**Background**

Port authorities check the sulphur in ships' fuel by measuring sulphur dioxide and carbon dioxide in the exhaust plume. Their crews work from patrol boats and vans. They need a folding multirotor drone that carries a gas sampler and a small camera into the plume, and can lift other payloads between inspections.

**Goals**

- Payload of 9.1 kg, counting landing gear, sampler and camera, at a take-off mass of 18.1 kg.
- Under 13 kg ready to fly with sampler and camera, so that one person can lift it.
- 12 minutes of hover in that state.
- If one rotor stops at full take-off mass, the aircraft holds height long enough to land.
- Sulphur dioxide readings up to 1 ppm, with the gas round the sensors renewed at least every 5 s.
- Live picture from level to straight down.
- Folding, and removing the sampler, without tools.
- A place low on the landing gear for clamping on instruments of up to 0.3 kg.

**Constraints**

- Inside a 2.0 m circle when open, rotors included, and a 750 mm circle when folded, to pass a boat's locker hatch.
- Runs on the crews' existing 22.2 V, 10 Ah packs: 42 × 190 × 76 mm, 1.4 kg, XT90 plugs.
- Flat landings at three times its weight.
- Salt air, spray and exhaust gas.
- 200 aircraft a year, at a build cost below €9,000 each, bought units included.
- The maker is a small machine shop for light alloys and plastics. It can't work carbon fibre, and pays for a mould only where one aircraft takes at least three of the part.

# The design

**What 18.1 kg asks of the rotors**

Full weight is 18.1 × 9.81 = 178 N. The hard case is a stopped rotor: the rest must carry the weight and still balance in tilt and yaw.

I take eight rotors of 41 N. Hover needs 22 N each, and with one stopped the other seven can still give 232 N in balance. Six rotors of the same size lose, because there the opposite one must stop too, and the last four give only 164 N. Six larger ones with the same reserve would need 58 N each and propellers of about 540 mm. The tip circle would still be about 1.7 m, and every drive would carry some 40 % more.

The propellers are 457 mm across on a 633 mm radius. Neighbouring tips clear by 27 mm, and the tip circle is 1.72 m.

Each rotor has a direct-drive outrunner of 384 rpm/V, rated at 0.53 N m and 1.4 N m peak. I estimate 0.53 N m at full-mass hover. With one rotor stopped, the busiest give 31 N and it becomes 0.53 × 31/22 = 0.75 N m, 1.4 times the rating and twice its heat. How long the windings bear that must be worked out, and the stator enlarged if a landing takes longer.

**One pack or two**

Hover at 18.1 kg takes an estimated 2.6 kW. Ready to fly at 11.6 kg, power falls with mass to the power 1.5, to about 1.33 kW. Two packs hold 444 Wh; using 80 % gives 16 minutes. One pack gives just under 10. A third brings the mass to the 13 kg limit.

Two packs lie side by side on a tray above the hub. Each has its own XT90 socket and pair of board terminals. At full mass they share about 117 A.

The handle runs 50 mm above the packs, so a hand closes round its middle. With 15 mm there, the hands would have to go either side, where the 57 mm is less than a hand's width. The antennas stand high enough above its ends for the screws there to come out.

**Folding into 750 mm**

Folding the booms down fails. From fold axis to the pod's far side is 426 mm, while the axis plane is only 362 mm above the floor. So they swing sideways through 133 degrees about vertical pins, each over its neighbour's finger of the hub.

A straight boom would run into that finger. An S-bend lifts the tube by 45 mm, so its underside passes 11 mm above the hub. A soft saddle on each finger holds the folded boom.

The folded rotors stand at 308 mm radius. Rigid propellers, even turned square to that radius, would still span 0.77 m and foul each other, so each blade turns on its own shoulder screw and lies back along the boom. The pods then set the folded circle at 680 mm.

**Booms without carbon**

The boom is 25.4 × 1.2 mm aluminium tube. At the root rivets, 41 N × 368 mm = 15 N m on a section modulus of 527 mm³ gives 29 MPa. I choose 6061-T4, which takes the 64 mm bends cold and yields at about 110 MPa.

The tube is glued into a milled root and clamped in a milled pod. Rivets at both ends set the rotor upright and back up the joints.

**A latch without play**

A locking pin 22 mm from the fold axis with 0.1 mm of clearance would let the rotor wander 0.1 × 395/22 = 1.8 mm. I use an over-centre toggle, which pulls the root into two polyurethane buffers with about 400 N.

The lever turns on the stop pin. When shut, the link rests on that pin 10 degrees past centre, so a folding load keeps it shut. A spring pulls the root towards folding, so an unlatched boom stands visibly ajar.

**Hub, wires and salt air**

Two 3 mm phenolic laminate plates, 36 mm apart, hold eight milled hinge blocks. Laminate routes easily, insulates, and has about half the density of aluminium.

Moulded walls close the gap between the plates. Foam gaskets seal the doors, hatch, pod covers and both ends of the sampler, where a plate straight on the cut body would let spray in. The boards are varnished after soldering, with their contacts masked. Aluminium is anodised, the sampler's four posts included, and the floor has four drains. Blackened steel rusts in salt air, so the screws and the plunger's pin are stainless. The blades' pull bends their shoulder screws to an estimated 210 MPa, about where soft stainless yields, so these are of hardened 17-4 PH.

Two power wires and a data pair run inside each boom. At the hinge they wind on a 16 mm drum, with slack left in the hub. Each drive board sits under its motor, and a thermal pad leads its heat into the pod.

**Clean gas, quiet sensors**

Rotor wash dilutes both gases alike, so their ratio survives once the air's own carbon dioxide is subtracted. Both cells share one chamber, a PTFE hood, because PTFE takes up no sulphur dioxide. About 50 ml is left round the cells; a 1 l/min pump renews it in 3 s.

The sampler hangs from a round post in a clamped collar. One lever frees it, and a spring plunger remains as a second catch. Six cartridges with three O-rings each isolate it. At 90 N, each ring carries 5 N on average.

The rings alone would let the payload drop if they tore. So three M3 screws in sleeves hang from the hub through wide holes in the isolator plate, each with a washer 5 mm below it. If the plates give only 0.5 mm under the payload's weight, the jerk after that fall is 90 × (1 + √(1 + 2 × 5/0.5)) = 500 N, and one screw alone bears 2.2 kN. In flight the plate must hang free of them, which is to be tested.

The bought gimbal camera hangs from the front edge of the hub, clear of the sampler.

**Landing gear**

Two splayed legs of 25.4 × 0.9 mm tube end in skids. A flat landing at three times weight puts 267 N on each. At the bracket's mouth the offset is 60 mm, which gives 43 MPa with the axial load; the bolt hole just inside the socket sees about 45.

The cost aim decides the skid tees and side clamps. At 400 of each a year they are printed in PA12, where milling would mean several set-ups and a mould isn't allowed. The clamps hold 19 mm stub tubes with 63 mm free for instruments.

**How the rest is made**

- Walls, pod covers, blades, isolator halves and boom saddles are moulded, since each aircraft takes at least three. The walls, covers and saddles have draft.
- Roots, pods and hinge blocks are milled; motor bases, bells, posts and sleeves are turned.
- Doors are flat, so they need only a laser.
- The blades are glass-filled nylon round a brass bush. It spreads an estimated 800 N pull over 8 × 5 mm, or 20 MPa.
- Motors' wound parts, magnet rings, bearings, gimbal, gas cells, pump and radios are bought.

**Assembly and service**

Each boom is finished with its motor and drive, then pinned into its hinge block. The hub's plates are joined over the power board and walls, and set on the legs. The booms slide in between its fingers one at a time, and eight screws hold each. Masts, camera, hatch, tray and handle follow, then the isolator with its three catching screws, propellers, sampler and packs.

The power board lifts out through a 176 mm hatch under the tray. A drive board comes out from below its pod.

**Check against the brief**

- Payload and take-off mass: to be tested. Thrust is 328 N against 178 N, and 6.5 kg remains beyond the ready-to-fly state.
- Ready-to-fly mass: to be tested by weighing; estimated at 11.6 kg.
- Hover time: to be tested; estimated at 16 minutes.
- One rotor stopped: to be tested, for motor heat above all.
- Open and folded circles: met, at 1.72 m of 2.0 m and 680 mm of 750 mm.
- Gas renewal: to be tested with the filter fitted; 3 s by volume. The bought cell covers 0 to 1 ppm.
- Camera: travel met, from 25 degrees up to straight down; the live link is to be tested.
- Folding and sampler removal without tools: met, by finger levers on the booms and a clamp lever and pull pin on the sampler's collar.
- Existing packs: met for size and plug; two cover 84 × 190 mm of a 104 × 204 mm tray, and the sockets are XT90. I take them as 25C, or 250 A each, which covers the 117 A that one alone must give; the buyer must confirm that rating.
- Instrument mount: to be tested for slip.
- Flat landing: to be tested, mainly the printed tees.
- Salt air, spray and exhaust gas: to be tested.
- Build cost: not costed against €9,000. Printed fittings, sawn tubes and laser-cut doors serve it. For 200 aircraft a year, the machine hours of 1,600 each of roots, pods and hinge blocks must be worked out too.

These weak spots remain:

- Three times the weight on one skid's end would bend the skid, at 533 N × 219 mm on 278 mm³, or 420 MPa. If such landings are wanted, the skid needs about 490 mm³ to stay within 240 MPa.
- The booms must fold together, a little at a time. If the crews can't work so, the hinges must be laid out anew.
- The O-rings carry the payload in every flight, so they need regular replacement, at an interval that a load test must set.
- If one pack drops out at full mass, 117 A passes through a plug rated at 90 A, and the aircraft must land at once. The power board measures each pack's current, and the flight controller starts that landing itself when one stops. A test must show that the plug lasts to the ground. If not, take-off mass must fall to about 15 kg, where one pack gives 90 A, and payload to about 6 kg, which misses the brief.

**What release waits for**

The tests named above hold up release, the plug's on one pack first, and so do the costing and the buyer's word on the packs' rating.

design.py (build123d, millimetres) builds the pieces and their assembly, and ends with product, the parts list, where each made piece names the folder of its shop programs. Its other words: bodies: what moves as one, the first standing still; joins: how the copies of a body hold; joints: a tree, each at 0 in the pose drawn; stops: copies that meet at the end of a range; loops: pins that close a linkage; springs: their two ends; cables: drawn only; order: each copy with the way it comes from, and how far; show: about six seconds of the product at work; carries: the load of its use; yearly: how many are made in a year; spec: the ratings, loads, sizes and flows of such a product; drives: what moves each axis; tools: tool points with their payload; balances: it walks, flies, swims or balances. Part 1 of 4:

FILE: design.py
"""Folding heavy-lift octocopter with landing legs, an exhaust gas sampler and a small gimbal camera. The front is +y."""
import functools
import math

from build123d import *


# ---- Layout
ARMS, FIRST_ARM, ARM_STEP = 8, 22.5, 45
HUB_Z, HUB_GAP, PLATE_T = 362, 36, 3
HUB_FLOOR, HUB_ROOF = HUB_Z - HUB_GAP / 2, HUB_Z + HUB_GAP / 2
HUB_UNDER, HUB_TOP = HUB_FLOOR - PLATE_T, HUB_ROOF + PLATE_T
HINGE_R, ROTOR_R, POD_Z, BOOM_RISE = 238, 633, 420, 45
ROTOR_ANGLES = (-43, 85, 20, 125, 0, -10, 14, 48)  # of the blades from +x; odd rotors turn clockwise
RED_ARMS = (1, 2)
M3_CLEAR, M4_CLEAR, PILOT, SINK_D, LEAD, PAD_R = 3.4, 4.5, 2.4, 6.8, 0.3, 2
TAP_DRILL = {3: 2.5, 4: 3.3, 5: 4.2, 6: 5.0, 8: 6.8}
GASKET_T, GASKET_GAP = 2, 1.35  # closed-cell foam, squeezed by a third

# ---- Hub
WEB, FINGER_W, FINGER_END = 158, 42, 248
WALL_FACE, WALL_T, WALL_BEND, WALL_DRAFT = 155, 2, 12, 0.6
TAB_Y, TAB_W, TAB_H, TAB_LEAD, TAB_POCKET = 20, 10, 1.8, 0.6, 2  # the pockets are blind
WINDOW, DOOR, DOOR_POINT, DOOR_T, DOOR_SCREW_Y = (45, 20), (76, 27), 12, 3, 28
PORT, PORT_X = (13, 6), 15  # the controller's service lead lies behind a rubber cap
DOOR_GASKET_T, DOOR_GASKET_WINDOW, DOOR_GAP, DOOR_BOSS = 2, (45, 22), 1.25, 6  # soft closed-cell EPDM
DOOR_SECTORS, POWER_SECTOR = (135, 315), 270
SOCKET_Y, SOCKET_Z, SOCKET_TAIL, SOCKET_BARB = 12, -4, (18, 8), 0.7
HATCH_D, COVER_D = 176, 192  # under the tray; the power board lifts out through it
HATCH_GASKET_D, HATCH_GASKET_W, HATCH_GASKET_T, HATCH_GAP = 186, 4, 4, 2.5  # soft closed-cell EPDM
HATCH_EAR_R, HATCH_EAR_D, HATCH_SPACER_D, HATCH_SPACER_BORE = 96.5, 11, 6, 3.2
HATCH_Z = HUB_TOP + HATCH_GAP
RIB_RADII, RIB_W, RIB_DEPTH = (104, 113, 122, 131, 140), 5, 1.5
GROMMET_X, GROMMET_HOLE = 111, 6
DRAIN_AT, PLUG_HOLE, NUT_HOLE = (146, 32), 10, 4.2
VIDEO_AT, VIDEO, VIDEO_SCREW_X, VIDEO_FOOT = (-25, 122), (26, 14, 30), 18, 3
POWER_BOARD_D, POWER_BOARD_T, BOARD_HOLE, SPACER_H, SPACER_R = 170, 2, 3.2, 5, 78
POWER_BOARD_TOP = HUB_FLOOR + SPACER_H + POWER_BOARD_T
HUB_POST_L = HATCH_Z - POWER_BOARD_TOP
PLUG_R, PLUG, PLUG_PINS, PLUG_PIN_D = 62, (34, 16, 8.4), (65, 3.6), 2.7  # XT60
DATA_SOCKET = (77, -17)  # JST GH beside each plug
GRIP_R, GRIP_Z = 112, POWER_BOARD_TOP + PLUG[2] / 2  # a clamp takes the pull of each boom's wires
CONTROLLER_SOCKET, GIMBAL_SOCKET, VIDEO_SOCKET = (14, -9.5), (9, 78), (-2, 78)
TERMINAL, TERMINAL_STEP, TERMINAL_Y, TERMINAL_PITCH, TERMINAL_PINS, TERMINAL_PIN_D = (13, 13, 12), 17, -27, 2.54, 5, 1.5  # a pair for each pack
LUG_T, LUG_BARREL, LUG_L, GUARD_H, GUARD_WALL, GUARD_NOSE = 1.2, 7.5, 24, 20, 1.8, 13  # ring lugs for 8 AWG
CONTROLLER, CONTROLLER_Y, CONTROLLER_PAD, PAD_AT = (84, 44, 12), 21, (12, 12, 5), (28, 13)
RECEIVER_R, RECEIVER_ANGLE, RECEIVER = 125, 45, (24, 44, 11)

# ---- Hinge: x along the boom from the fold axis
BLOCK_W, BLOCK_BACK, BLOCK_WALL, BLOCK_NOSE, CHEEK_T = 38, -55, 8, 8, 3
BLOCK_SCREW_X, BLOCK_SCREW_Y, BLOCK_BORE, BLOCK_BEVEL = -51, 13, 21, (2, 3)  # the bevels seat the block between two walls
PIN_D, PIN_Y, PIN_PLAY, PIN_TAP, FOLD = 6, 11, 0.03, 8.5, 133
# Over-centre latch: the lever turns on the stop pin, and a link joins its knee to the root's catch pin. Shut, it lies 10 degrees past centre with the link on the stop pin.
KNEE_R, CATCH_AT, CATCH_D, CATCH_L, LEVER_PIN_L = 30, (11, 9), 5, 28, 18
LEVER_T, LEVER_EYE, PADDLE_H, PADDLE_T, PADDLE_TIP = 17.6, 5.5, 29.6, 3, (-55, 14)
LINK_T, LINK_W, LINK_SLOT = 6.35, 6.5, 6.8
BUFFER_D, BUFFER_L, BUFFER_GIVE, OVER_CENTRE = 10, 6, 0.5, 0.4  # the latch draws the root into two buffers with about 400 N, for 25 N at the paddle
SPRING_D, SPRING_WIRE, SPRING_COILS, SPRING_FREE, SPRING_Z = 6, 0.9, 24, 34, -5.5
ROD_AT, ROD_D, ROD_L, CRANK_R, CRANK_ANGLE = (-43, -14), 3, 35, 7.5, -80
DRUM_R, DRUM_FOOT, DRUM_Z, BUNDLE_SLOT = 8, 8.4, -2, (4, 10)  # the wires wind on the drum at three diameters' radius
RIVET_D, RIVET_HOLE, ROOT_RIVET_X, POD_RIVET_X = 3.2, 3.3, 27, -60  # a rivet in each side of root and pod sets the rotor upright
EAR_H, EAR_GAP, EAR_R, BUSH_D, BUSH_L = 27.9, 18, 7, 8, 5
BUSH_BORE = PIN_D + 0.08  # closes to 6 E10 as the bush is pressed in
ROOT_NECK, ROOT_SEAT, ROOT_ROUND, ROOT_END, ROOT_AF, ROOT_FACET, ROOT_SLEEVE, ROOT_WAY = 19, 21, 32, 43, 30, 7, 29, 20
CLIP_X, CLIP_BASE, CLIP_PEG_X, CLIP_PEG_D, CLIP_SEAT = 3.5, (48, 24), 21, 4, 3
CLIP_CORES = ((-11.5, 9, 11, 2.5, 17.5), (12, 12, 11, 2.5, 6.5))

TUBE_D, TUBE_WALL, GLUE_GAP = 25.4, 1.2, 0.1
ROOT_BORE = TUBE_D + 2 * GLUE_GAP
BEND_R, BEND_ANGLE, FIRST_RUN = 64, 34, 24  # the tightest bend that the alloy bears
SLANT_RUN = (BOOM_RISE - 2 * BEND_R * (1 - math.cos(math.radians(BEND_ANGLE)))) / math.sin(math.radians(BEND_ANGLE))
S_LENGTH = 2 * BEND_R * math.sin(math.radians(BEND_ANGLE)) + SLANT_RUN * math.cos(math.radians(BEND_ANGLE))

# ---- Pod: z from the motor face
POD_D, POD_H, POD_EDGE, POD_ROOM, LEDGE_Z, DECK_T = 62, 18.5, 1.2, 57, -6, 4
SLEEVE_START, SLEEVE_END, SLEEVE_SEAT, SLEEVE_AF, SLEEVE_FACET, FACET_END, SLEEVE_BORE = -82, -35, -38, 28, 7, -45, 25.43
SLEEVE_Z, SLEEVE_EDGE = HUB_Z + BOOM_RISE - POD_Z, 3
SEAL_T, SEAL_GAP, SEAL_SLIT, WIRE_DS = 3, 2.4, 0.2, (3.2, 2.4, 3.2)  # the tube's end squeezes the wire seal by a fifth
LAST_RUN = ROTOR_R + SLEEVE_SEAT - SEAL_GAP - HINGE_R - ROOT_SEAT - FIRST_RUN - S_LENGTH
LUG_XS, LUG, PINCH_Z, SLIT_W, SLIT_SAW, SLIT_AT = (-70, -50), (7, 14, 6), -29.9, 1.6, 32, (-47, SLEEVE_Z - 27.5)
WIRE_YS, WIRE_Z, WIRE_HOLE, WIRE_END = (-7, 0, 7), -10.1, 6, -24
MOTOR_PCD, MOTOR_SPIGOT, MOTOR_SPIGOT_H, SHAFT_WAY = 25, 18, 1.5, 12
PHASE_R, PHASE_ANGLES, PHASE_HOLE, PHASE_PLUG_W = 17.5, (-25, 0, 25), 4, 6
BULLET_D, BULLET_SLEEVE, SLEEVE_HOLE, SOLDER_HOLE, PHASE_SOCKET_H = 3.5, (5, 10), 4.5, 3, 6  # bullet contacts
DRIVE_D, BOARD_T, COVER_SCREW_Y, SUPPLY_X = 54, 1.6, 23, -20
THERMAL_PAD, THERMAL_PAD_X, THERMAL_PAD_R, SHAFT_RELIEF = (34, 34, 2.5), 6, 8, 14  # soft gap filler, squeezed by a fifth
GASKET_W, COVER_T, COVER_GAP = 3.2, 1.5, 1.25  # the gasket is soft closed-cell EPDM
RIM_D, RIM_T, RIM_H, RIM_DRAFT, RIM_ROOT_R, RIM_OPENING = 54, 1.2, 5, 0.6, 0.4, 18  # a rim inside the cover keeps it flat on its gasket
COVER_Z = -POD_H - COVER_GAP
LENS_X, LENS_D, LENS_H = 19, 14, 4

# ---- Motor and propeller: z from the motor face
MOTOR_D, BASE_H, FIN_ROOT, FIN_GAP, FIN_ZS = 54, 8, 41, 2, (1.2, 4.6)
VENT_D, VENT_R, VENT_STEP = 6, 19.5, 60
STATOR_D, STATOR_BORE, STATOR_Z, STATOR_H, STATOR_SLOTS = 45, 19, 11.5, 14, 12
BEARING_D, BEARING_OD, BEARING_W, BEARING_TOP = 6, 15, 5, 27  # 696
BEARING_ZS = (-MOTOR_SPIGOT_H, BEARING_TOP - BEARING_W)
RING_Z, RING_TOP, RING_BORE, MAGNETS = 9, 28, 51, 14
TOOTH_W, MAGNET_W = 3.4, 6.4
BELL_UNDER, BELL_RIM, BELL_TOP, BELL_HUB, BELL_SPIGOT, SPOKE_W = 31, 30, 37, 22, 9, 5
PRESS, BOND = 0.02, 0.04  # interference of a press fit, play of a bonded one
BEARING_SEAT = BEARING_OD - 0.012  # N7
COLLAR_D, GROOVE_D, CLIP_T = 7.6, 4, 0.7  # DIN 6799 groove
WAVE_D, WAVE_T = 8.5, 0.5  # a wave washer preloads both bearings
YOKE_T, YOKE_W, PIVOT_X, HUB_SCREW_X, WASHER_T, BLADE_T, EYE_D = 3.04, 28, 26, 8, 0.5, 5, 20
EYE_BUSH = 8  # spreads the blade's 800 N pull to 20 MPa on the nylon
SHAFT_END, SPIGOT_TOP, SHAFT_TOP = -3.5, BELL_TOP + 1.6, BELL_TOP + 2.6
BLADE_Z = BELL_TOP + YOKE_T + WASHER_T + BLADE_T / 2
CAP_Z = BLADE_Z + BLADE_T / 2 + WASHER_T
BUMPER, BUMPER_R, BUMPER_HOLE, BUMPER_GIVE = (31, 24, BLADE_T + 2 * WASHER_T), 3, 5.6, 0.6
PROP_PITCH, CAMBER, SHANK_L, SHANK_W = 152, 0.06, 15, 16  # the rated 41 N comes at about 6,000 rpm
SHOULDER_D, SHOULDER_L, PIVOT_THREAD_L = 4, 12, 5
BLADE = [(SHANK_L, SHANK_W / 2, SHANK_W, BLADE_T, BLADE_T, 0), (24, 8.3, 20, 4.5, 3, 0.35), (36, 9.5, 30, 3.8, 1.3, 0.85), (54, 11, 38, 3.3, 1, 1), (76, 11, 38.5, 3, 0.9, 1), (104, 10.3, 34.5, 2.6, 0.9, 1),
         (135, 9, 28.5, 2.2, 0.9, 1), (165, 7, 22, 1.8, 0.9, 1), (186, 5.3, 16, 1.5, 0.9, 1), (197, 3.8, 11.5, 1.3, 0.9, 1), (202.5, 1.8, 6, 1.1, 0.9, 1)]
_dx, _dy = PIVOT_X - BUMPER[0] / 2 + BUMPER_R, BUMPER[1] / 2 - BUMPER_R
EYE_TAPER = math.degrees(math.asin(EYE_D / 2 / math.hypot(SHANK_L, SHANK_W / 2)) - math.atan2(SHANK_W / 2, SHANK_L))
BLADE_SWING = round(180 + EYE_TAPER - math.degrees(math.asin((EYE_D / 2 + BUMPER_R - BUMPER_GIVE) / math.hypot(_dx, _dy)) + math.atan2(_dy, _dx)))

# ---- Above the hub
POST_D, POST_TAP = 6.35, 7
TRAY, TRAY_POST_L, TRAY_POST_AT, TRAY_PAD = (104, 204), 13, (30, 96), (80, 184, 2)  # the tray's screws lie beyond its pad
TRAY_Z = HUB_TOP + TRAY_POST_L
PACK, PACK_Z = (42, 190, 76), TRAY_Z + PLATE_T + TRAY_PAD[2]
STRAP_Y, STRAP_W, STRAP_T = 47, 25, 1.5
HANDLE_Z, HANDLE_D, HANDLE_WALL, HANDLE_L, HANDLE_END = 538, 22.225, 1.2, 198, (14, 30, 24)  # a hand fits between tube and packs
HANDLE_POST_AT = ((HANDLE_L + HANDLE_END[0]) / 2, 10)
HANDLE_POST_L, HANDLE_SEAT = HANDLE_Z - HANDLE_END[2] / 2 - HUB_TOP, 10
MAST_X, MAST_D, MAST_BORE, MAST_FOOT_H, MAST_SOCKET, PUCK_Z, PUCK_D, PUCK_SOCKET = 131, 6.35, 6.5, 25, 12, 578, 56, 8
MAST_Z = HUB_TOP + MAST_FOOT_H - MAST_SOCKET
FOOT_D, FOOT_T, FOOT_SCREW_Y, STEM_D, PUCK_NECK, LEAD_PLUG, LEAD_PLUG_Z = 30, 3, 11.5, 10, 6, (7, 30), 519
CROSS_PIN_D, CROSS_PIN_ZS = 2, (MAST_Z + MAST_SOCKET / 2, PUCK_Z - PUCK_NECK / 2)  # two pins set the compass's heading
MAST_L = PUCK_Z + PUCK_SOCKET - MAST_Z

LEG_X, LEG_SPLAY, LEG_D, LEG_WALL, LEG_PLAY = 122, 13, 25.4, 0.9, 0.1
SKID_Z, SKID_D, SKID_WALL, SKID_L, CAP_D, CAP_L, CAP_END = 12, 15.875, 2.1, 482, 24, 23, 4
LEG_SPAN = (HUB_UNDER - SKID_Z) / math.cos(math.radians(LEG_SPLAY))
BRACKET, BRACKET_L, BRACKET_D, LEG_SEAT, LEG_BOLT_Z, PILLAR_AT = (44, 50, 11), 72, 29.5, 6, -60, (15, 19)
PILLAR_D, PILLAR_SPIGOT, PILLAR_BORE, M4_WASHER_T = 9.525, 6.5, 4.2, 0.8
TEE_H, TEE_SEAT, TEE_D, TEE_BAR, TEE_PINCH_Z, PINCH_X, PINCH_W = 50, 11.5, 32.5, (23, 44), 43, 18.5, 15
LEG_L = LEG_SPAN - LEG_SEAT - TEE_SEAT
STUB_Z, STUB_D, STUB_SEAT, STUB_L, STUB_CLAMP_D = 75, 19.05, 16, 85, 30.5

# ---- Isolator, coupling and sampler
CARTRIDGE_R, CROSS_H, CROSS_T, CROSS_GAP, HORN_W, ORING_R, ORING_CORD = 98, 7, 3, 2, 4, 7.8, 2.5
SHEET_T = 3.04
ISOLATOR_Z = HUB_UNDER - 2 * CROSS_H - CROSS_GAP - SHEET_T
DROP_R, DROP_HOLE, DROP_SLEEVE_L, DROP_WASHER = 82, 9, 24, (12, 1)  # three sleeved screws catch the isolator plate if its O-rings tear
DROP_Z = HUB_UNDER - DROP_SLEEVE_L - DROP_WASHER[1]
COLLAR_OD, COLLAR_H, COLLAR_SCREWS, COLLAR_SCREW_R, CLAMP_X, CLAMP_W = 35, 19, (65, 135, 225, 295), 13.7, 13.5, 32
PLUNGER_D, PLUNGER_THREAD, PLUNGER_SEAT, PLUNGER_STROKE, PLUNGER_BODY, KEY_D, KEY_L, KEY_AT = 4, 6, 16.8, 4, 8, 3, 10, (0, 13.7)
TOAD_D, TOAD_FLANGE, TOAD_T, TOAD_PCD, TOAD_SPIGOT, TOAD_BORE = 20, 40, 6, 31, 12, 8
HANGER_Z = ISOLATOR_Z - COLLAR_H - TOAD_T - SHEET_T
BOX, BOX_Z, BOX_WALL, END_T, PORT_AT = (84, 193, 80), 176, 2, SHEET_T, (36.5, 34.5)
BODY_L = 184
END_FACE = BODY_L / 2 + GASKET_GAP  # the end plates stand on gaskets
BOX_TOP = BOX_Z + BOX[2] / 2
PAYLOAD_POST_AT, BOX_SCREW_AT = (44, 45), (26, 25)
PAYLOAD_POST_L = HANGER_Z - BOX_TOP - PLATE_T
DISPLAY, DISPLAY_Z, SWITCH_Z = (54, 40), -10, 22
SAMPLER_BOARD, SAMPLER_BOARD_Z = (79, 183), -14
SAMPLER_TOP = SAMPLER_BOARD_Z + BOARD_T
HOOD, HOOD_ROOM, HOOD_AT, HOOD_SCREW_AT, SO2_Y, CO2_Y = (42, 76, 38), (37, 64, 35), (12, 26), (16, 35), 39, 6
# Gas cells: diameter, height, pin circle and the pins' angles; each pin has a closed socket sunk in the board
SO2_CELL, CO2_CELL = (34.5, 30, 17, (0, 90, 180)), (20, 17, 13.5, (0, 60, 120, 240))
CELL_PIN, CELL_SOCKET_HOLE, CELL_LIFT = (1.5, 4.5), 2.4, 0.5
INLET_Z, OUTLET_Z, EXHAUST_X, BARB_D, BARB_L, ANTENNA_AT = 20, 0, -16, 4, 8, (-27, 18)
FITTING_L, BARB_HEX, BARB_THREAD, HOSE_BORE, CHARGE_AT, CELLS, CELLS_Y = 8, 3, 5, 3, (0, -26), (38, 70, 19), -49
PUMP, PUMP_Y = (42, 30, 21), -52
SOCKET_AT = {"cells": (-28, -52), "switch": (-14, -77), "display": (9, -77), "pump": (30, -52), "radio": (-24, 57)}  # on the sampler board
GIMBAL_Y, CAMERA_AT, PAN_Z = 175, (0, 182, 220), 298
GIMBAL_SCREW_AT, GIMBAL_TAB, ROLL_Y, ROLL_SWING = (36, 136), (84, 30, 5), -39, 40
CAMERA_Y, CAMERA_Z = CAMERA_AT[1] - GIMBAL_Y, CAMERA_AT[2] - PAN_Z
# The gimbal's harness runs through its arms and the hollow shafts of its three motors
GIMBAL_WAY, GIMBAL_BEND = [(0, 0, 26), (0, 0, -13.5), (0, -46.5, -13.5), (0, -46.5, CAMERA_Z), (0, -34.5, CAMERA_Z), (-28.5, -34.5, CAMERA_Z), (-28.5, CAMERA_Y, CAMERA_Z), (-21, CAMERA_Y, CAMERA_Z)], 4.5

DOWN, UP = (Align.CENTER, Align.CENTER, Align.MAX), (Align.CENTER, Align.CENTER, Align.MIN)


# ---- Features
def outline(*corners):
    """A polygon; a third number rounds that corner."""
    with BuildSketch() as s:
        Polygon(*[c[:2] for c in corners], align=None)
        for c in corners:
            if len(c) > 2:
                fillet(s.vertices().sort_by_distance((c[0], c[1], 0))[0], c[2])
    return s.sketch


def section(profile):
    """A half section of (radius, z) points, to revolve about z."""
    return Plane.XZ * outline(*profile)


def octagon(af, facet):
    a, b = af / 2, af / 2 - facet
    return outline((a, -b), (a, b), (b, a), (-b, a), (-a, b), (-a, -b), (-b, -a), (b, -a))


def corners(x, y):
    return [(x, y), (-x, y), (-x, -y), (x, -y)]


def polar(r, angle, across=0):
    c, s = math.cos(math.radians(angle)), math.sin(math.radians(angle))
    return r * c - across * s, r * s + across * c


def bore(d, depth, lead=0):
    """A hole downward from each current location, with a lead-in or countersink."""
    Cylinder(d / 2, depth, align=DOWN, mode=Mode.SUBTRACT)
    if lead:
        Cone(d / 2, d / 2 + lead, lead, align=DOWN, mode=Mode.SUBTRACT)


def tapped(d, depth):
    bore(d, depth)
    bore(TAP_DRILL[d], depth + 1)


def tube(d, wall, length):
    with BuildPart() as p:
        Cylinder(d / 2, length, align=UP)
        Cylinder(d / 2 - wall, length, align=UP, mode=Mode.SUBTRACT)
    return p.part


def turned(profile):
    with BuildPart() as p:
        revolve(section(profile), Axis.Z)
    return p.part


def slab(size, r):
    with BuildPart() as p:
        with BuildSketch():
            RectangleRounded(size[0], size[1], r)
        extrude(amount=size[2])
    return p.part


# ---- Hub
ARM_ANGLES = [FIRST_ARM + k * ARM_STEP for k in range(ARMS)]
SECTORS = [k * ARM_STEP for k in range(ARMS)]
HINGE_SCREWS = [(0, -PIN_Y), (0, PIN_Y), (BLOCK_SCREW_X, -BLOCK_SCREW_Y), (BLOCK_SCREW_X, BLOCK_SCREW_Y)]
PLATE_SINKS = [polar(HINGE_R + x, a, y) for a in ARM_ANGLES for x, y in HINGE_SCREWS]
PILLARS = [(side * (LEG_X + x), side * y) for side in (1, -1) for x, y in corners(*PILLAR_AT)]
CARTRIDGES = [polar(CARTRIDGE_R, 30 + 60 * k) for k in range(6)]
DROP_STOPS = [polar(DROP_R, 120 * k) for k in range(3)]
SPACERS = [polar(SPACER_R, 45 + 90 * k) for k in range(4)]
HATCH_EARS = [polar(HATCH_EAR_R, 90 * k) for k in range(4)]
HATCH_SCREWS = SPACERS + HATCH_EARS
GIMBAL_SCREWS = [(x, GIMBAL_SCREW_AT[1] + y) for x, y in corners(GIMBAL_SCREW_AT[0], 9)]
MASTS, GROMMETS = [(MAST_X, 0), (-MAST_X, 0)], [(GROMMET_X, 0), (-GROMMET_X, 0)]
MAST_SCREWS, VIDEO_SCREWS = corners(MAST_X, FOOT_SCREW_Y), [(VIDEO_AT[0] + side * VIDEO_SCREW_X, VIDEO_AT[1]) for side in (1, -1)]
FLOOR_NUTS, ROOF_NUTS = GIMBAL_SCREWS + DROP_STOPS, MAST_SCREWS + VIDEO_SCREWS + HATCH_EARS
TERMINALS = [((k - 1.5) * TERMINAL_STEP, TERMINAL_Y) for k in range(4)]  # minus, plus, minus, plus
TOP_HOLES = {M3_CLEAR: [polar(HINGE_R + BLOCK_SCREW_X, a) for a in ARM_ANGLES] + corners(*TRAY_POST_AT) + corners(*HANDLE_POST_AT), HATCH_D: [(0, 0)], GROMMET_HOLE: GROMMETS, PLUG_HOLE: [VIDEO_AT],
             NUT_HOLE: [polar(HINGE_R + BLOCK_SCREW_X + CLIP_PEG_X, a) for a in ARM_ANGLES] + PILLARS + ROOF_NUTS}
BOTTOM_HOLES = {M3_CLEAR: CARTRIDGES + SPACERS + corners(*DRAIN_AT), NUT_HOLE: [(x, -y) for x, y in FLOOR_NUTS], PLUG_HOLE: [(0, -GIMBAL_SCREW_AT[1])], PILLAR_SPIGOT + 0.1: PILLARS}


def star():
    root = (WEB - FINGER_W / 2 * math.sin(math.radians(FIRST_ARM))) / math.cos(math.radians(FIRST_ARM))
    half = FINGER_W / 2
    finger = [(root, -half, WALL_BEND - 2), (FINGER_END, -half, 6), (FINGER_END, half, 6), (root, half, WALL_BEND - 2)]
    return outline(*[(*polar(r, a, t), edge) for a in ARM_ANGLES for r, t, edge in finger])


def ribs():
    """Four fields of parallel grooves between the booms."""
    with BuildSketch() as s:
        for r in RIB_RADII:
            with PolarLocations(r, 4, 45):
                SlotOverall(r / 2, RIB_W, rotation=90)
    return s.sketch


def hub_plate(holes):
    """The outer face is z = 0."""
    with BuildPart() as p:
        extrude(star(), amount=-PLATE_T)
        extrude(ribs(), amount=-RIB_DEPTH, mode=Mode.SUBTRACT)
        with BuildSketch(Plane.XY.offset(-PLATE_T)):
            with PolarLocations(WALL_FACE - WALL_T / 2, ARMS):
                with Locations((0, TAB_Y), (0, -TAB_Y)):
                    SlotCenterToCenter(TAB_W + 0.2, WALL_T + 0.3, rotation=90)
        extrude(amount=TAB_POCKET, mode=Mode.SUBTRACT)
        with Locations(*PLATE_SINKS):
            bore(M3_CLEAR, PLATE_T, (SINK_D - M3_CLEAR) / 2)
        for d, points in holes.items():
            with Locations(*points):
                bore(d, PLATE_T)
    return p.part


def make_top_plate():
    return hub_plate(TOP_HOLES)


def make_bottom_plate():
    return hub_plate(BOTTOM_HOLES)


def wall_line(inset):
    """The wall's plan from tip to tip, so far behind its outer face."""
    t, a = inset - BLOCK_W / 2, math.radians(FIRST_ARM)
    tip, knee = polar(HINGE_R + BLOCK_BACK + BLOCK_BEVEL[0] * (1 - inset / BLOCK_BEVEL[1]) - 0.2, FIRST_ARM, t), polar((WALL_FACE - inset + t * math.sin(a)) / math.cos(a), FIRST_ARM, t)
    return [(tip[0], -tip[1]), (knee[0], -knee[1], WALL_BEND + inset), (*knee, WALL_BEND + inset), tip]


def wall(window):
    high, back = HUB_GAP / 2 - 0.05, WALL_FACE - WALL_T
    low = high - 40 * math.tan(math.radians(WALL_DRAFT))
    with BuildPart() as p:
        extrude(outline(*wall_line(0), *wall_line(WALL_T)[::-1]), amount=high, both=True)
        extrude(Plane.XZ * outline((back, -high), (back + 40, -low), (back + 40, low), (back, high)), amount=80, both=True, mode=Mode.INTERSECT)
        with Locations((back + WALL_T / 2, TAB_Y), (back + WALL_T / 2, -TAB_Y)):
            Box(WALL_T, TAB_W, HUB_GAP + 2 * TAB_H)
        chamfer(p.edges().filter_by(lambda edge: abs(edge.center().Z) > high + TAB_H and edge.center().X > back + LEAD), TAB_LEAD)
        if window:
            with BuildSketch(Plane.YZ.offset(back)):
                RectangleRounded(*WINDOW, 4)
            extrude(amount=WALL_T, mode=Mode.SUBTRACT)
            with Locations(Plane.YZ.offset(back)):
                with Locations((DOOR_SCREW_Y, 0), (-DOOR_SCREW_Y, 0)):
                    Cone(3, 3.2, 6, align=DOWN)
                    Cone(3.1, 3.8, 0.7, align=DOWN)
                    Cylinder(DOOR_BOSS / 2, WALL_T + DOOR_GAP, align=UP)
                    Cylinder(PILOT / 2, 12, mode=Mode.SUBTRACT)
    return p.part


def make_side_wall():
    return wall(False)


def make_window_wall():
    return wall(True)


def door(thickness, screw_hole, openings):
    """Pointed at both ends; an opening is a place, a size and a corner radius."""
    x, y = DOOR[0] / 2, DOOR[1] / 2
    with BuildPart() as p:
        with BuildSketch():
            add(outline((x, 0, 7), (x - DOOR_POINT, y, 5), (DOOR_POINT - x, y, 5), (-x, 0, 7), (DOOR_POINT - x, -y, 5), (x - DOOR_POINT, -y, 5)))
            with Locations((DOOR_SCREW_Y, 0), (-DOOR_SCREW_Y, 0)):
                Circle(screw_hole / 2, mode=Mode.SUBTRACT)
            for place, size, r in openings:
                with Locations(place):
                    RectangleRounded(*size, r, mode=Mode.SUBTRACT)
        extrude(amount=thickness)
    return p.part


def make_service_door():
    return door(DOOR_T, M3_CLEAR, [((PORT_X, 0), PORT[::-1], PORT[1] / 2 - 0.1)])


def make_power_panel():
    return door(DOOR_T, M3_CLEAR, [((y, SOCKET_Z), (SOCKET_TAIL[0] + 0.3, SOCKET_TAIL[1] + 0.3), 1) for y in (SOCKET_Y, -SOCKET_Y)])


def make_door_gasket():
    return door(DOOR_GASKET_T, DOOR_BOSS + 0.2, [((0, 0), DOOR_GASKET_WINDOW, 4)])


def make_hatch_cover():
    """Stands on the hub posts; four ears tie it to the top plate, which sags under the packs."""
    with BuildPart() as p:
        with BuildSketch() as s:
            Circle(COVER_D / 2)
            with Locations(*HATCH_EARS):
                Circle(HATCH_EAR_D / 2)
            fillet(s.vertices().filter_by(lambda v: min(abs(v.X), abs(v.Y)) > 1), 4)
        extrude(amount=PLATE_T)
        with Locations(*[(*at, PLATE_T) for at in HATCH_SCREWS]):
            bore(M3_CLEAR, PLATE_T)
    return p.part


def make_hatch_gasket():
    return tube(HATCH_GASKET_D, HATCH_GASKET_W, HATCH_GASKET_T)


def make_power_board():
    with BuildPart() as p:
        with BuildSketch():
            Circle(POWER_BOARD_D / 2)
            with Locations(*SPACERS):
                Circle(BOARD_HOLE / 2, mode=Mode.SUBTRACT)
            with Locations(*[polar(PLUG_PINS[0], a, side * PLUG_PINS[1]) for a in ARM_ANGLES for side in (1, -1)]):
                Circle(PLUG_PIN_D / 2, mode=Mode.SUBTRACT)
            with Locations(*TERMINALS):
                with GridLocations(TERMINAL_PITCH, TERMINAL_PITCH, TERMINAL_PINS, TERMINAL_PINS):
                    Circle(TERMINAL_PIN_D / 2, mode=Mode.SUBTRACT)
        extrude(amount=POWER_BOARD_T)
    return p.part


def make_terminal_guard():
    """A comb that stands higher than the screws, parts the poles and keeps each lug from turning."""
    room = TERMINAL[0] + 0.4
    x, y = TERMINALS[-1][0] + room / 2 + GUARD_WALL, room / 2 + GUARD_WALL
    with BuildPart() as p:
        with BuildSketch():
            add(outline((x, y, 2), (-x, y, 2), (-x, -GUARD_NOSE, 2), (x, -GUARD_NOSE, 2)))
            with GridLocations(TERMINAL_STEP, 0, len(TERMINALS), 1):
                RectangleRounded(room, room, 1, mode=Mode.SUBTRACT)
                Rectangle(LUG_BARREL + 0.7, GUARD_NOSE, align=(Align.CENTER, Align.MAX), mode=Mode.SUBTRACT)
        extrude(amount=GUARD_H)
    return p.part


def make_board_spacer():
    return tube(POST_D, (POST_D - M3_CLEAR) / 2, SPACER_H)


def make_controller_pad():
    return slab(CONTROLLER_PAD, PAD_R)


PILLAR = [(PILLAR_SPIGOT / 2 - LEAD, -2), (PILLAR_SPIGOT / 2, LEAD - 2), (PILLAR_SPIGOT / 2, 0), (PILLAR_D / 2, 0)]


def make_hub_pillar():
    return turned([(PILLAR_BORE / 2, -2), *PILLAR, (PILLAR_D / 2, HUB_GAP), (PILLAR_BORE / 2, HUB_GAP)])


# ---- Hinge
FOLD_AT, STOP_AT, KNEE_AT = (0, -PIN_Y), (0, PIN_Y), (-KNEE_R, PIN_Y)
CRANK_AT = (polar(CRANK_R, CRANK_ANGLE)[0], polar(CRANK_R, CRANK_ANGLE)[1] - PIN_Y)
SPRING_L, SPRING_TURN = math.dist(ROD_AT, CRANK_AT), math.degrees(math.atan2(CRANK_AT[1] - ROD_AT[1], CRANK_AT[0] - ROD_AT[0]))
LINK_EYES = [(-KNEE_R, 0), (CATCH_AT[0], CATCH_AT[1] - PIN_Y)]  # from the stop pin
SLOT_END = -KNEE_R - LEVER_EYE - 2


def lever_swing(fold):
    """The lever's angle from shut when the boom is folded so far."""
    x, y = polar(CATCH_AT[0], -fold, CATCH_AT[1] + PIN_Y)
    reach, link = math.hypot(x, y - 2 * PIN_Y), math.dist(KNEE_AT, CATCH_AT)
    return math.floor(10 * (180 - math.degrees(math.atan2(y - 2 * PIN_Y, x) + math.acos((KNEE_R ** 2 + reach ** 2 - link ** 2) / (2 * KNEE_R * reach))))) / 10


def make_hinge_block():
    half, high, (deep, wide) = BLOCK_W / 2, HUB_GAP / 2, BLOCK_BEVEL
    with BuildPart() as p:
        extrude(outline((BLOCK_BACK, wide - half), (BLOCK_BACK + deep, -half), (BLOCK_NOSE, -half, BLOCK_NOSE), (BLOCK_NOSE, half, BLOCK_NOSE), (BLOCK_BACK + deep, half), (BLOCK_BACK, half - wide)), amount=high, both=True)
        with Locations((BLOCK_BACK + BLOCK_WALL, 0)):
            Box(70, BLOCK_W, HUB_GAP - 2 * CHEEK_T, align=(Align.MIN, Align.CENTER, Align.CENTER), mode=Mode.SUBTRACT)
        extrude(outline((-38, -13, 4), (-9, -13, 4), (-9, 13, 4), (-38, 13, 4)), amount=high, both=True, mode=Mode.SUBTRACT)
        with Locations((*FOLD_AT, high), (*STOP_AT, high)):
            bore(PIN_D - PRESS, HUB_GAP, LEAD)
        with Locations((*ROD_AT, high)):
            bore(ROD_D - PRESS, HUB_GAP, LEAD)
        with Locations(Plane.XY.offset(high), Plane.XY.reverse().offset(high)):
            with Locations(*HINGE_SCREWS[2:]):
                tapped(3, PIN_TAP)
        with Locations((BLOCK_SCREW_X, 0, high)):
            bore(3, high)
        with Locations(Plane((BLOCK_BACK, 0, 0), x_dir=(0, 1, 0), z_dir=(-1, 0, 0))):
            bore(BLOCK_BORE, BLOCK_WALL, 0.5)
    return p.part


def make_hinge_pin():
    r = PIN_D / 2
    with BuildPart() as p:
        revolve(section([(0, 0), (r - 0.5, 0), (r, 0.5), (r, HUB_GAP - 0.5), (r - 0.5, HUB_GAP), (0, HUB_GAP)]), Axis.Z)
        with Locations(Plane.XY.offset(HUB_GAP), Plane.XY.reverse()):
            tapped(3, PIN_TAP)
    return p.part


def make_latch_lever():
    """A fork about the link, and a paddle that closes the hinge's side and flares out for a fingertip."""
    r, face, (x, y) = LEVER_EYE, BLOCK_W / 2 - PIN_Y, PADDLE_TIP
    back, nose, bend = face - PADDLE_T, -7, -39
    with BuildPart() as p:
        extrude(outline((r, -r, 5.4), (r, face, 7.5), (bend + 1, face, 8), (x + 1.5, y + 2.6, 1), (x, y, 1), (bend - 6, back + 6 * (y - back) / (bend - x), 6), (bend, -r, 4)), amount=PADDLE_H / 2, both=True)
        fork = outline((r + 1, -r - 1), (r + 1, face + 1), (nose, face + 1), (nose, back, 0.5), (bend, back, 11), (bend - 10, back + 4), (bend - 10, -r - 1))
        for way in (1, -1):
            extrude(Pos(0, 0, way * LEVER_T / 2) * fork, amount=PADDLE_H, dir=(0, 0, way), mode=Mode.SUBTRACT)
        with BuildSketch(Plane.XZ):
            RectangleRounded(-2 * SLOT_END, LINK_SLOT, 2.2)
        extrude(amount=2 * face, both=True, mode=Mode.SUBTRACT)
        with Locations((0, 0, LEVER_T / 2)):
            bore(PIN_D + PIN_PLAY, LEVER_T)
        with Locations((-KNEE_R, 0, LEVER_T / 2)):
            bore(CATCH_D - PRESS, LEVER_T, LEAD)
    return p.part


def make_latch_link():
    """Bowed round the stop pin, which is its origin."""
    r, (x, y), seat = LEVER_EYE, LINK_EYES[1], PIN_D / 2
    with BuildPart() as p:
        extrude(outline((-KNEE_R - r, -r, 5), (2 - KNEE_R, -r, 8), (-8, seat, 12), (x - r, seat, 4), (x - r, y - r, 5.4), (x + r, y - r, 5.4), (x + r, 1, 6), (7, seat + LINK_W, 10), (-8, seat + LINK_W, 30),
                        (-KNEE_R - r, 4.6, 5)), amount=LINK_T)
        with Locations(*[(*at, LINK_T) for at in LINK_EYES]):
            bore(CATCH_D + PIN_PLAY, LINK_T)
    return p.part


def make_latch_spring():
    """Draws the root toward folding: the link never goes slack, and a boom that isn't latched stands ajar."""
    return tube(SPRING_D, SPRING_WIRE, SPRING_L)


def make_cable_drum():
    """Turns with the root about the fold pin, so the wires wind on without rubbing."""
    high, crank = EAR_GAP / 2 - 0.2, polar(CRANK_R, CRANK_ANGLE)
    with BuildPart() as p:
        with BuildSketch(Plane.XY.offset(DRUM_Z)):
            Circle(DRUM_R)
            with Locations(crank):
                Circle(ROD_D)
        extrude(amount=high - DRUM_Z)
        Cylinder(DRUM_FOOT / 2, 2 * high)
        with Locations((0, 0, high)):
            bore(PIN_D + 0.4, EAR_GAP, 0.5)
        with Locations((*crank, high)):
            bore(ROD_D + GLUE_GAP, high - DRUM_Z, LEAD)
    return p.part


def rivet_holes(x, z):
    with Locations(Location((x, 0, z), (90, 0, 0))):
        Cylinder(RIVET_HOLE / 2, ROOT_AF + 2, mode=Mode.SUBTRACT)


def make_boom_root():
    half, stop, lobe = ROOT_AF / 2, BUFFER_D / 2 - BUFFER_GIVE, -PIN_Y - CRANK_R - ROD_D
    with BuildPart() as p:
        extrude(outline((-EAR_R, -half, 6), (-1, lobe, 4), (4, lobe, 4), (11, -half, 10), (ROOT_NECK, -half), (ROOT_NECK, half), (stop, half, 1), (stop, 2, 7), (-EAR_R, -8, 5)), amount=EAR_H / 2, both=True)
        Box(2 * ROOT_NECK, 50, EAR_GAP, mode=Mode.SUBTRACT)
        extrude(Plane.YZ.offset(ROOT_NECK) * octagon(ROOT_AF, ROOT_FACET), amount=ROOT_ROUND - ROOT_NECK)
        with Locations(Plane.YZ.offset(ROOT_END)):
            Cylinder(ROOT_SLEEVE / 2, ROOT_END - ROOT_ROUND, align=DOWN)
            bore(ROOT_BORE, ROOT_END - ROOT_SEAT, 0.5)
            bore(ROOT_WAY, ROOT_END - ROOT_NECK + 1)
        for at, d in ((FOLD_AT, BUSH_D), (CATCH_AT, CATCH_D - PRESS), (CRANK_AT, ROD_D - PRESS)):
            with Locations((*at, EAR_H / 2)):
                bore(d, EAR_H, LEAD)
        rivet_holes(ROOT_RIVET_X, 0)
    return p.part


TUBE_RIVETS = [(ROOT_RIVET_X - ROOT_SEAT, 0), (ROTOR_R + POD_RIVET_X - HINGE_R - ROOT_SEAT, BOOM_RISE)]


def make_boom_tube():
    with BuildPart() as p:
        with BuildLine(Plane.XZ):
            first = Line((0, 0), (FIRST_RUN, 0))
            up = JernArc(first @ 1, first % 1, BEND_R, BEND_ANGLE)
            slant = PolarLine(up @ 1, SLANT_RUN, BEND_ANGLE)
            over = JernArc(slant @ 1, slant % 1, BEND_R, -BEND_ANGLE)
            PolarLine(over @ 1, LAST_RUN, 0)
        with BuildSketch(Plane.YZ):
            Circle(TUBE_D / 2)
            Circle(TUBE_D / 2 - TUBE_WALL, mode=Mode.SUBTRACT)
        sweep()
        for at in TUBE_RIVETS:
            rivet_holes(*at)
    return p.part


def drafted(x, length, width, r, height):
    """Foot and top of a rounded block with 3 degrees of draft."""
    lean = height * math.tan(math.radians(3))
    return [Pos(x, 0, z) * outline(*[(*c, r - inset) for c in corners(length / 2 - inset, width / 2 - inset)]) for z, inset in ((0, 0), (height, lean))]


def make_boom_clip():
    """A soft saddle on each finger; the next boom rides over its ridge and rests against the post."""
    folded = Pos(-HINGE_R - BLOCK_SCREW_X, 0, HUB_Z + BOOM_RISE - HUB_TOP) * Rot(0, 0, ARM_STEP) * Pos(HINGE_R, -PIN_Y) * Rot(0, 0, -FOLD) * Pos(160, PIN_Y) * Rot(0, 90, 0)
    with BuildPart() as p:
        loft(drafted(CLIP_X, 45, 18, 4, 23))
        extrude(Plane.XZ * outline((-22, 0), (28, 0), (28, 9), (18, 9, 2), (15, 12.8, 2), (0, 12.8), (0, 22), (-16, 22, 5), (-22, 16)), amount=10, both=True, mode=Mode.INTERSECT)
        with Locations(folded):
            Cylinder(TUBE_D / 2, 60, mode=Mode.SUBTRACT)
        with BuildSketch():
            with Locations((CLIP_X, 0)):
                RectangleRounded(*CLIP_BASE, 6)
        extrude(amount=2)
        for core in CLIP_CORES:
            loft(drafted(*core), mode=Mode.SUBTRACT)
        with Locations((0, 0, CLIP_SEAT)):
            Cone(3.1, 3.6, 20, align=UP, mode=Mode.SUBTRACT)
            bore(3.2, CLIP_SEAT)
        with Locations((CLIP_PEG_X, 0)):
            Cone(CLIP_PEG_D / 2 - 0.2, CLIP_PEG_D / 2, 2.5, align=DOWN)
    return p.part


# ---- Pod
MOTOR_SCREWS = [polar(MOTOR_PCD / 2, 45 + 90 * k) for k in range(4)]
PHASES = [polar(PHASE_R, a) for a in PHASE_ANGLES]
COVER_SCREWS = [(0, COVER_SCREW_Y), (0, -COVER_SCREW_Y)]
SUPPLIES = [(SUPPLY_X, WIRE_YS[0]), (SUPPLY_X, WIRE_YS[2])]


def phase_arc(width):
    with BuildSketch() as s:
        with BuildLine(mode=Mode.PRIVATE):
            arc = ThreePointArc(*PHASES)
        SlotArc(arc, width)
    return s.sketch


def make_motor_pod():
    half, r = SLEEVE_AF / 2, POD_D / 2
    with BuildPart() as p:
        with BuildSketch(Plane.XY.offset(-POD_H)) as plan:
            Circle(r)
            with Locations((SLEEVE_START, 0)):
                Rectangle(-SLEEVE_START, SLEEVE_AF, align=(Align.MIN, Align.CENTER))
            fillet(plan.vertices().filter_by_position(Axis.X, -r, -r / 2), 8)
        extrude(amount=POD_H - POD_EDGE)
        Cone(r, r - POD_EDGE, POD_EDGE, align=DOWN)
        with Locations(((SLEEVE_START + SLEEVE_END) / 2, 0, SLEEVE_Z)):
            Box(SLEEVE_END - SLEEVE_START, SLEEVE_AF, SLEEVE_AF)
        # Four facets that run out in cones, and a chamfer under the sleeve's end
        reach = SLEEVE_FACET + 1
        for turn in (0, 180):
            for y in (half + 1, -half - 1):
                face = Pos(0, 0, SLEEVE_Z) * Rot(turn, 0, 0) * Pos(FACET_END, y, half)
                with Locations(face):
                    Cone(0, reach, reach, align=DOWN, mode=Mode.SUBTRACT)
                extrude(face * (Plane.YZ * outline((0, -reach), (reach, 0), (-reach, 0))), amount=SLEEVE_START - FACET_END, mode=Mode.SUBTRACT)
        extrude(Plane.XZ * Pos(SLEEVE_END, SLEEVE_Z - half) * outline((-SLEEVE_EDGE, 0), (0, 0), (0, SLEEVE_EDGE)), amount=half, both=True, mode=Mode.SUBTRACT)
        with BuildSketch(Plane.XY.offset(SLEEVE_Z - half)):
            with Locations(*[(x, 0) for x in LUG_XS]):
                Rectangle(*LUG[:2])
        extrude(amount=-LUG[2])
        with Locations(Plane((SLEEVE_START, 0, SLEEVE_Z), x_dir=(0, -1, 0), z_dir=(-1, 0, 0))):
            bore(SLEEVE_BORE, SLEEVE_SEAT - SLEEVE_START, 0.5)
            with Locations(*[(y, WIRE_Z - SLEEVE_Z) for y in WIRE_YS]):
                bore(WIRE_HOLE, WIRE_END - SLEEVE_START)
        with BuildSketch(Plane.XZ):
            with Locations((SLEEVE_START, SLIT_AT[1])):
                SlotCenterToCenter(2 * (SLIT_AT[0] - SLEEVE_START), SLIT_SAW)
        extrude(amount=SLIT_W / 2, both=True, mode=Mode.SUBTRACT)
        with Locations(*[Plane((x, LUG[1] / 2, PINCH_Z), z_dir=(0, 1, 0)) for x in LUG_XS]):
            bore(M3_CLEAR, LUG[1] / 2)
            bore(3, LUG[1])
        rivet_holes(POD_RIVET_X, SLEEVE_Z)
        # The drive's room
        with Locations((0, 0, LEDGE_Z)):
            bore(POD_ROOM, POD_H + LEDGE_Z)
        with BuildSketch(Plane.XY.offset(-DECK_T)):
            RectangleRounded(48, 37, 10)
        extrude(amount=LEDGE_Z + DECK_T, mode=Mode.SUBTRACT)
        bore(MOTOR_SPIGOT + 0.05, MOTOR_SPIGOT_H + 0.2, LEAD)
        bore(SHAFT_WAY, DECK_T)
        with Locations(Plane.XY.reverse().offset(DECK_T)):
            with Locations(*MOTOR_SCREWS):
                bore(M3_CLEAR, DECK_T, (SINK_D - M3_CLEAR) / 2)
        extrude(phase_arc(PHASE_PLUG_W + 0.4), amount=DECK_T, dir=(0, 0, -1), mode=Mode.SUBTRACT)
        with Locations(*COVER_SCREWS):
            bore(3, -LEDGE_Z)
    return p.part


def make_drive_board():
    with BuildPart() as p:
        with BuildSketch():
            Circle(DRIVE_D / 2)
            with Locations(*COVER_SCREWS):
                Circle(BOARD_HOLE / 2, mode=Mode.SUBTRACT)
            with Locations(*PHASES):
                Circle(SLEEVE_HOLE / 2, mode=Mode.SUBTRACT)
            with Locations(*SUPPLIES):
                Circle(SOLDER_HOLE / 2, mode=Mode.SUBTRACT)
        extrude(amount=BOARD_T)
    return p.part


PAD_HOLES = [(SHAFT_RELIEF, (-THERMAL_PAD_X, 0)), *[(BULLET_D, (x - THERMAL_PAD_X, y)) for x, y in PHASES]]


def make_thermal_pad():
    """Stays 4 mm off the shaft, and seals the deck round it and round the phase plug."""
    with BuildPart() as p:
        add(slab(THERMAL_PAD, THERMAL_PAD_R))
        for d, at in PAD_HOLES:
            with Locations((*at, THERMAL_PAD[2])):
                bore(d, THERMAL_PAD[2])
    return p.part


SEAL_HOLES = [(d - 0.2, (y, WIRE_Z - SLEEVE_Z)) for d, y in zip(WIRE_DS, WIRE_YS)]


def make_wire_seal():
    """Slit from one side, so that it goes onto the finished harness."""
    with BuildPart() as p:
        Cylinder(TUBE_D / 2, SEAL_T, align=UP)
        for d, at in SEAL_HOLES:
            with Locations((*at, SEAL_T)):
                bore(d, SEAL_T)
        with Locations(SEAL_HOLES[0][1]):
            Box(TUBE_D, SEAL_SLIT, SEAL_T, align=(Align.MIN, Align.CENTER, Align.MIN), mode=Mode.SUBTRACT)
    return p.part


def make_pod_gasket():
    return tube(POD_D, GASKET_W, GASKET_T)


COVER_BOSS_H = LEDGE_Z - BOARD_T - COVER_Z


def make_pod_cover():
    """The inner face is z = 0; two hollow posts hold the drive board against its ledge. The rim is open beside the lens."""
    with BuildPart() as p:
        Cone(POD_D / 2 - 0.1, POD_D / 2, COVER_T, align=DOWN)
        with BuildSketch():
            Circle(RIM_D / 2)
            Circle(RIM_D / 2 - RIM_T, mode=Mode.SUBTRACT)
            Rectangle(RIM_D, RIM_OPENING, align=(Align.MIN, Align.CENTER), mode=Mode.SUBTRACT)
        extrude(amount=RIM_H, taper=RIM_DRAFT)
        fillet(p.edges(Select.LAST).group_by(Axis.Z)[0], RIM_ROOT_R)
        with Locations(*COVER_SCREWS):
            Cone(4.6, 4.3, COVER_BOSS_H, align=UP)
            Cone(5, 4.5, 0.5, align=UP)
            Cylinder(M3_CLEAR / 2, COVER_BOSS_H, align=UP, mode=Mode.SUBTRACT)
            with Locations((0, 0, -COVER_T)):
                Cone(3.3, 3, COVER_BOSS_H, align=UP, mode=Mode.SUBTRACT)
        with Locations((LENS_X, 0)):
            bore(LENS_D + 0.2, COVER_T)
    return p.part


def make_lamp_lens():
    r = LENS_D / 2
    with BuildPart() as p:
        with BuildSketch(Plane.XZ):
            with BuildLine():
                Polyline((r - 1.3, -COVER_T + 0.4), (r - 1.2, 1.2), (r + 1.5, 1.2), (r + 1.5, 0), (r, 0), (r - 0.05, -COVER_T))
                TangentArc((0, -COVER_T - LENS_H), (r - 0.05, -COVER_T), tangent=(1, 0))
                Line((0, -COVER_T - LENS_H), (0, 1.3 - COVER_T - LENS_H))
                TangentArc((0, 1.3 - COVER_T - LENS_H), (r - 1.3, -COVER_T + 0.4), tangent=(1, 0))
            make_face()
        revolve(axis=Axis.Z)
    return p.part


# ---- Motor
BASE_NECK, BASE_WAY = 22, 13.5
BASE_TOP_SIDE = [((STATOR_BORE - BOND) / 2 - 0.5, BEARING_TOP), ((STATOR_BORE - BOND) / 2, BEARING_TOP - 0.5), ((STATOR_BORE - BOND) / 2, STATOR_Z), (BASE_NECK / 2, STATOR_Z), (BASE_NECK / 2, BASE_H), (MOTOR_D / 2, BASE_H)]
BASE_UNDER_SIDE = [(MOTOR_SPIGOT / 2 - LEAD, -MOTOR_SPIGOT_H), (MOTOR_SPIGOT / 2, LEAD - MOTOR_SPIGOT_H), (MOTOR_SPIGOT / 2, 0), (MOTOR_D / 2, 0)]
BASE_SEATS = [[(BEARING_SEAT / 2 + LEAD, z), (BEARING_SEAT / 2, z + way * LEAD), (BEARING_SEAT / 2, z + way * BEARING_W), (BASE_WAY / 2, z + way * BEARING_W)] for z, way in ((BEARING_TOP, -1), (-MOTOR_SPIGOT_H, 1))]

VENTS = [polar(VENT_R, a) for a in range(VENT_STEP, 360, VENT_STEP)]


def make_motor_base():
    fins = [point for z in FIN_ZS for point in ((MOTOR_D / 2, z), (FIN_ROOT / 2, z), (FIN_ROOT / 2, z + FIN_GAP), (MOTOR_D / 2, z + FIN_GAP))]
    with BuildPart() as p:
        revolve(section([*BASE_UNDER_SIDE, *fins, *BASE_TOP_SIDE[::-1], *BASE_SEATS[0], *BASE_SEATS[1][::-1]]), Axis.Z)
        with Locations(Plane.XY.reverse()):
            with Locations(*MOTOR_SCREWS):
                bore(3, BASE_H)
            with Locations(*PHASES):
                bore(PHASE_HOLE, BASE_H)
            with Locations(*VENTS):
                bore(VENT_D, BASE_H)
    return p.part


SHAFT_R, BELL_BORE = (BEARING_D - 0.008) / 2, BEARING_D - 0.03  # the journal is g5 and slides through both inner rings
GROOVE_ZS = (-MOTOR_SPIGOT_H - CLIP_T, 0.1 - MOTOR_SPIGOT_H)


def make_motor_shaft():
    """The thrust passes from the bell to its head, and from its clip to the lower bearing."""
    return turned([(0, SHAFT_END), (SHAFT_R - LEAD, SHAFT_END), (SHAFT_R, SHAFT_END + LEAD), (SHAFT_R, GROOVE_ZS[0]), (GROOVE_D / 2, GROOVE_ZS[0]), (GROOVE_D / 2, GROOVE_ZS[1]), (SHAFT_R, GROOVE_ZS[1]),
                   (SHAFT_R, SPIGOT_TOP), (COLLAR_D / 2, SPIGOT_TOP), (COLLAR_D / 2, SHAFT_TOP), (0, SHAFT_TOP)])


SHAFT_SPACER_BORE, SHAFT_SPACER_L = BEARING_D + 0.1, BELL_UNDER - BEARING_TOP - WAVE_T


def make_shaft_spacer():
    return tube(COLLAR_D, (COLLAR_D - SHAFT_SPACER_BORE) / 2, SHAFT_SPACER_L)


BELL_TOP_SIDE = [(BELL_SPIGOT / 2 - 0.02 - LEAD, SPIGOT_TOP), (BELL_SPIGOT / 2 - 0.02, SPIGOT_TOP - LEAD), (BELL_SPIGOT / 2 - 0.02, BELL_TOP), (BELL_HUB / 2, BELL_TOP), (MOTOR_D / 2, BELL_RIM)]
BELL_SKIRT = [((RING_BORE - BOND) / 2 - LEAD, RING_TOP - 2), ((RING_BORE - BOND) / 2, RING_TOP - 2 + LEAD), ((RING_BORE - BOND) / 2, RING_TOP), (MOTOR_D / 2, RING_TOP), (MOTOR_D / 2, BELL_RIM)]
BELL_DISH = [(24, RING_TOP - 2), (24, RING_TOP + 0.5), (14, BELL_UNDER), (BELL_BORE / 2, BELL_UNDER)]
HUB_SCREWS = [(HUB_SCREW_X, 0), (-HUB_SCREW_X, 0)]


def bell_windows():
    with BuildSketch() as s:
        Circle(23.8)
        Circle(BELL_HUB / 2 + 1, mode=Mode.SUBTRACT)
        with PolarLocations(0, 2, 45, 180):
            Rectangle(MOTOR_D, SPOKE_W, mode=Mode.SUBTRACT)
        fillet(s.vertices(), 3)
    return s.sketch


def make_motor_bell():
    with BuildPart() as p:
        revolve(section([(BELL_BORE / 2, SPIGOT_TOP - LEAD), (BELL_BORE / 2 + LEAD, SPIGOT_TOP), *BELL_TOP_SIDE, *BELL_SKIRT[-2::-1], *BELL_DISH]), Axis.Z)
        extrude(bell_windows(), amount=SHAFT_TOP, mode=Mode.SUBTRACT)
        with Locations(*[(*at, BELL_TOP) for at in HUB_SCREWS]):
            bore(3, BELL_TOP - BELL_UNDER)
    return p.part


def make_stator_core():
    with BuildPart() as p:
        with BuildSketch(Plane.XY.offset(STATOR_Z)):
            Circle(STATOR_D / 2)
            Circle(STATOR_D / 2 - 1.2, mode=Mode.SUBTRACT)
            with PolarLocations(STATOR_D / 2, STATOR_SLOTS, 180 / STATOR_SLOTS):
                Rectangle(4, 2, mode=Mode.SUBTRACT)
            with PolarLocations(16.5, STATOR_SLOTS):
                Rectangle(10.4, TOOTH_W)
            Circle(12.4)
            Circle(STATOR_BORE / 2, mode=Mode.SUBTRACT)
        extrude(amount=STATOR_H)
    return p.part


def make_stator_winding():
    middle = STATOR_Z + STATOR_H / 2
    with BuildPart() as coil:
        with BuildSketch(Plane.YZ.offset(13.2)):
            SlotOverall(STATOR_H + 5.6, 6.6, rotation=90)
            Rectangle(TOOTH_W, STATOR_H, mode=Mode.SUBTRACT)
        extrude(amount=7.6)
    with BuildPart() as p:
        with Locations((0, 0, middle)):
            with PolarLocations(0, STATOR_SLOTS):
                add(coil.part)
        with Locations((0, 0, STATOR_Z - 2)):
            add(tube(29, 2, 1.5))
    return p.part


def make_magnet_ring():
    with BuildPart() as p:
        with Locations((0, 0, RING_Z)):
            add(tube(MOTOR_D, (MOTOR_D - RING_BORE) / 2, RING_TOP - RING_Z))
        with BuildSketch(Plane.XY.offset(STATOR_Z)):
            with PolarLocations(STATOR_D / 2 + 1.9, MAGNETS):
                Rectangle(3, MAGNET_W)
        extrude(amount=STATOR_H)
    return p.part


# ---- Propeller
PIVOTS, PIVOT_HOLE, HUB_HOLE = [(PIVOT_X, 0), (-PIVOT_X, 0)], SHOULDER_D + 0.1, 3.2


def yoke(cap):
    tip, side = PIVOT_X + 5.5, YOKE_W / 2
    with BuildPart() as p:
        extrude(outline((tip, -3.6, 3.9), (tip, 3.6, 3.9), (0, side + 1, 16), (-tip, 3.6, 3.9), (-tip, -3.6, 3.9), (0, -side - 1, 16)), amount=YOKE_T)
        with BuildSketch():
            with Locations(*PIVOTS):
                Circle(PIVOT_HOLE / 2)
            if cap:
                with Locations((11.5, 0), (-11.5, 0)):
                    SlotOverall(14, 6.6)
                with Locations((0, 6.5), (0, -6.5)):
                    Circle(4)
            else:
                Circle(BELL_SPIGOT / 2)
                with Locations(*HUB_SCREWS):
                    Circle(HUB_HOLE / 2)
        extrude(amount=YOKE_T, mode=Mode.SUBTRACT)
    return p.part


def make_blade_yoke():
    return yoke(False)


def make_blade_cap():
    return yoke(True)


def make_blade_bumper():
    with BuildPart() as p:
        add(slab(BUMPER, BUMPER_R))
        with Locations(*HUB_SCREWS):
            Cylinder(BUMPER_HOLE / 2, BUMPER[2], align=UP, mode=Mode.SUBTRACT)
    return p.part


CHORD_STEPS = (0, 0.06, 0.18, 0.35, 0.55, 0.78, 1)
CHORD_KNOTS = [u ** 0.7 for u in CHORD_STEPS]


def blade_points(station, hand):
    """Along the chord from the leading edge: y, z of the mean line, and half the thickness."""
    span, lead, chord, thick, land, share = station
    slope = share * PROP_PITCH / (2 * math.pi * (PIVOT_X + span))
    return [(hand * (lead - u * chord), (lead - u * chord) * slope + share * 4 * CAMBER * chord * u * (1 - u), land / 2 + (thick - land) * 1.3 * math.sqrt(u) * (1 - u)) for u in CHORD_STEPS]


def blade_section(station, hand):
    sides = [[Vector(station[0], y, z + way * t) for y, z, t in blade_points(station, hand)] for way in (1, -1)]
    upper, lower = [Edge.make_spline(side, parameters=CHORD_KNOTS) for side in sides]
    return Face(Wire([upper, Edge.make_line(sides[0][-1], sides[1][-1]), lower, Edge.make_line(sides[1][0], sides[0][0])]))


def blade(hand):
    """The shank widens to an eye that is moulded round a brass bush; gated at the heel, its weld line runs with the pull."""
    (x, y), half = polar(EYE_D / 2, 90 - EYE_TAPER), SHANK_W / 2
    with BuildPart() as p:
        loft([blade_section(station, hand) for station in BLADE])
        with BuildSketch():
            with BuildLine():
                Polyline((x, -y), (SHANK_L, -half), (SHANK_L, half), (x, y))
                ThreePointArc((x, y), (-EYE_D / 2, 0), (x, -y))
            make_face()
            Circle(EYE_BUSH / 2, mode=Mode.SUBTRACT)
        extrude(amount=BLADE_T / 2, both=True)
    return p.part


def make_blade_bush():
    return turned([(PIVOT_HOLE / 2, -BLADE_T / 2), (EYE_BUSH / 2, -BLADE_T / 2), (EYE_BUSH / 2, BLADE_T / 2), (PIVOT_HOLE / 2, BLADE_T / 2)])


def make_blade_ccw():
    return blade(1)


def make_blade_cw():
    return blade(-1)
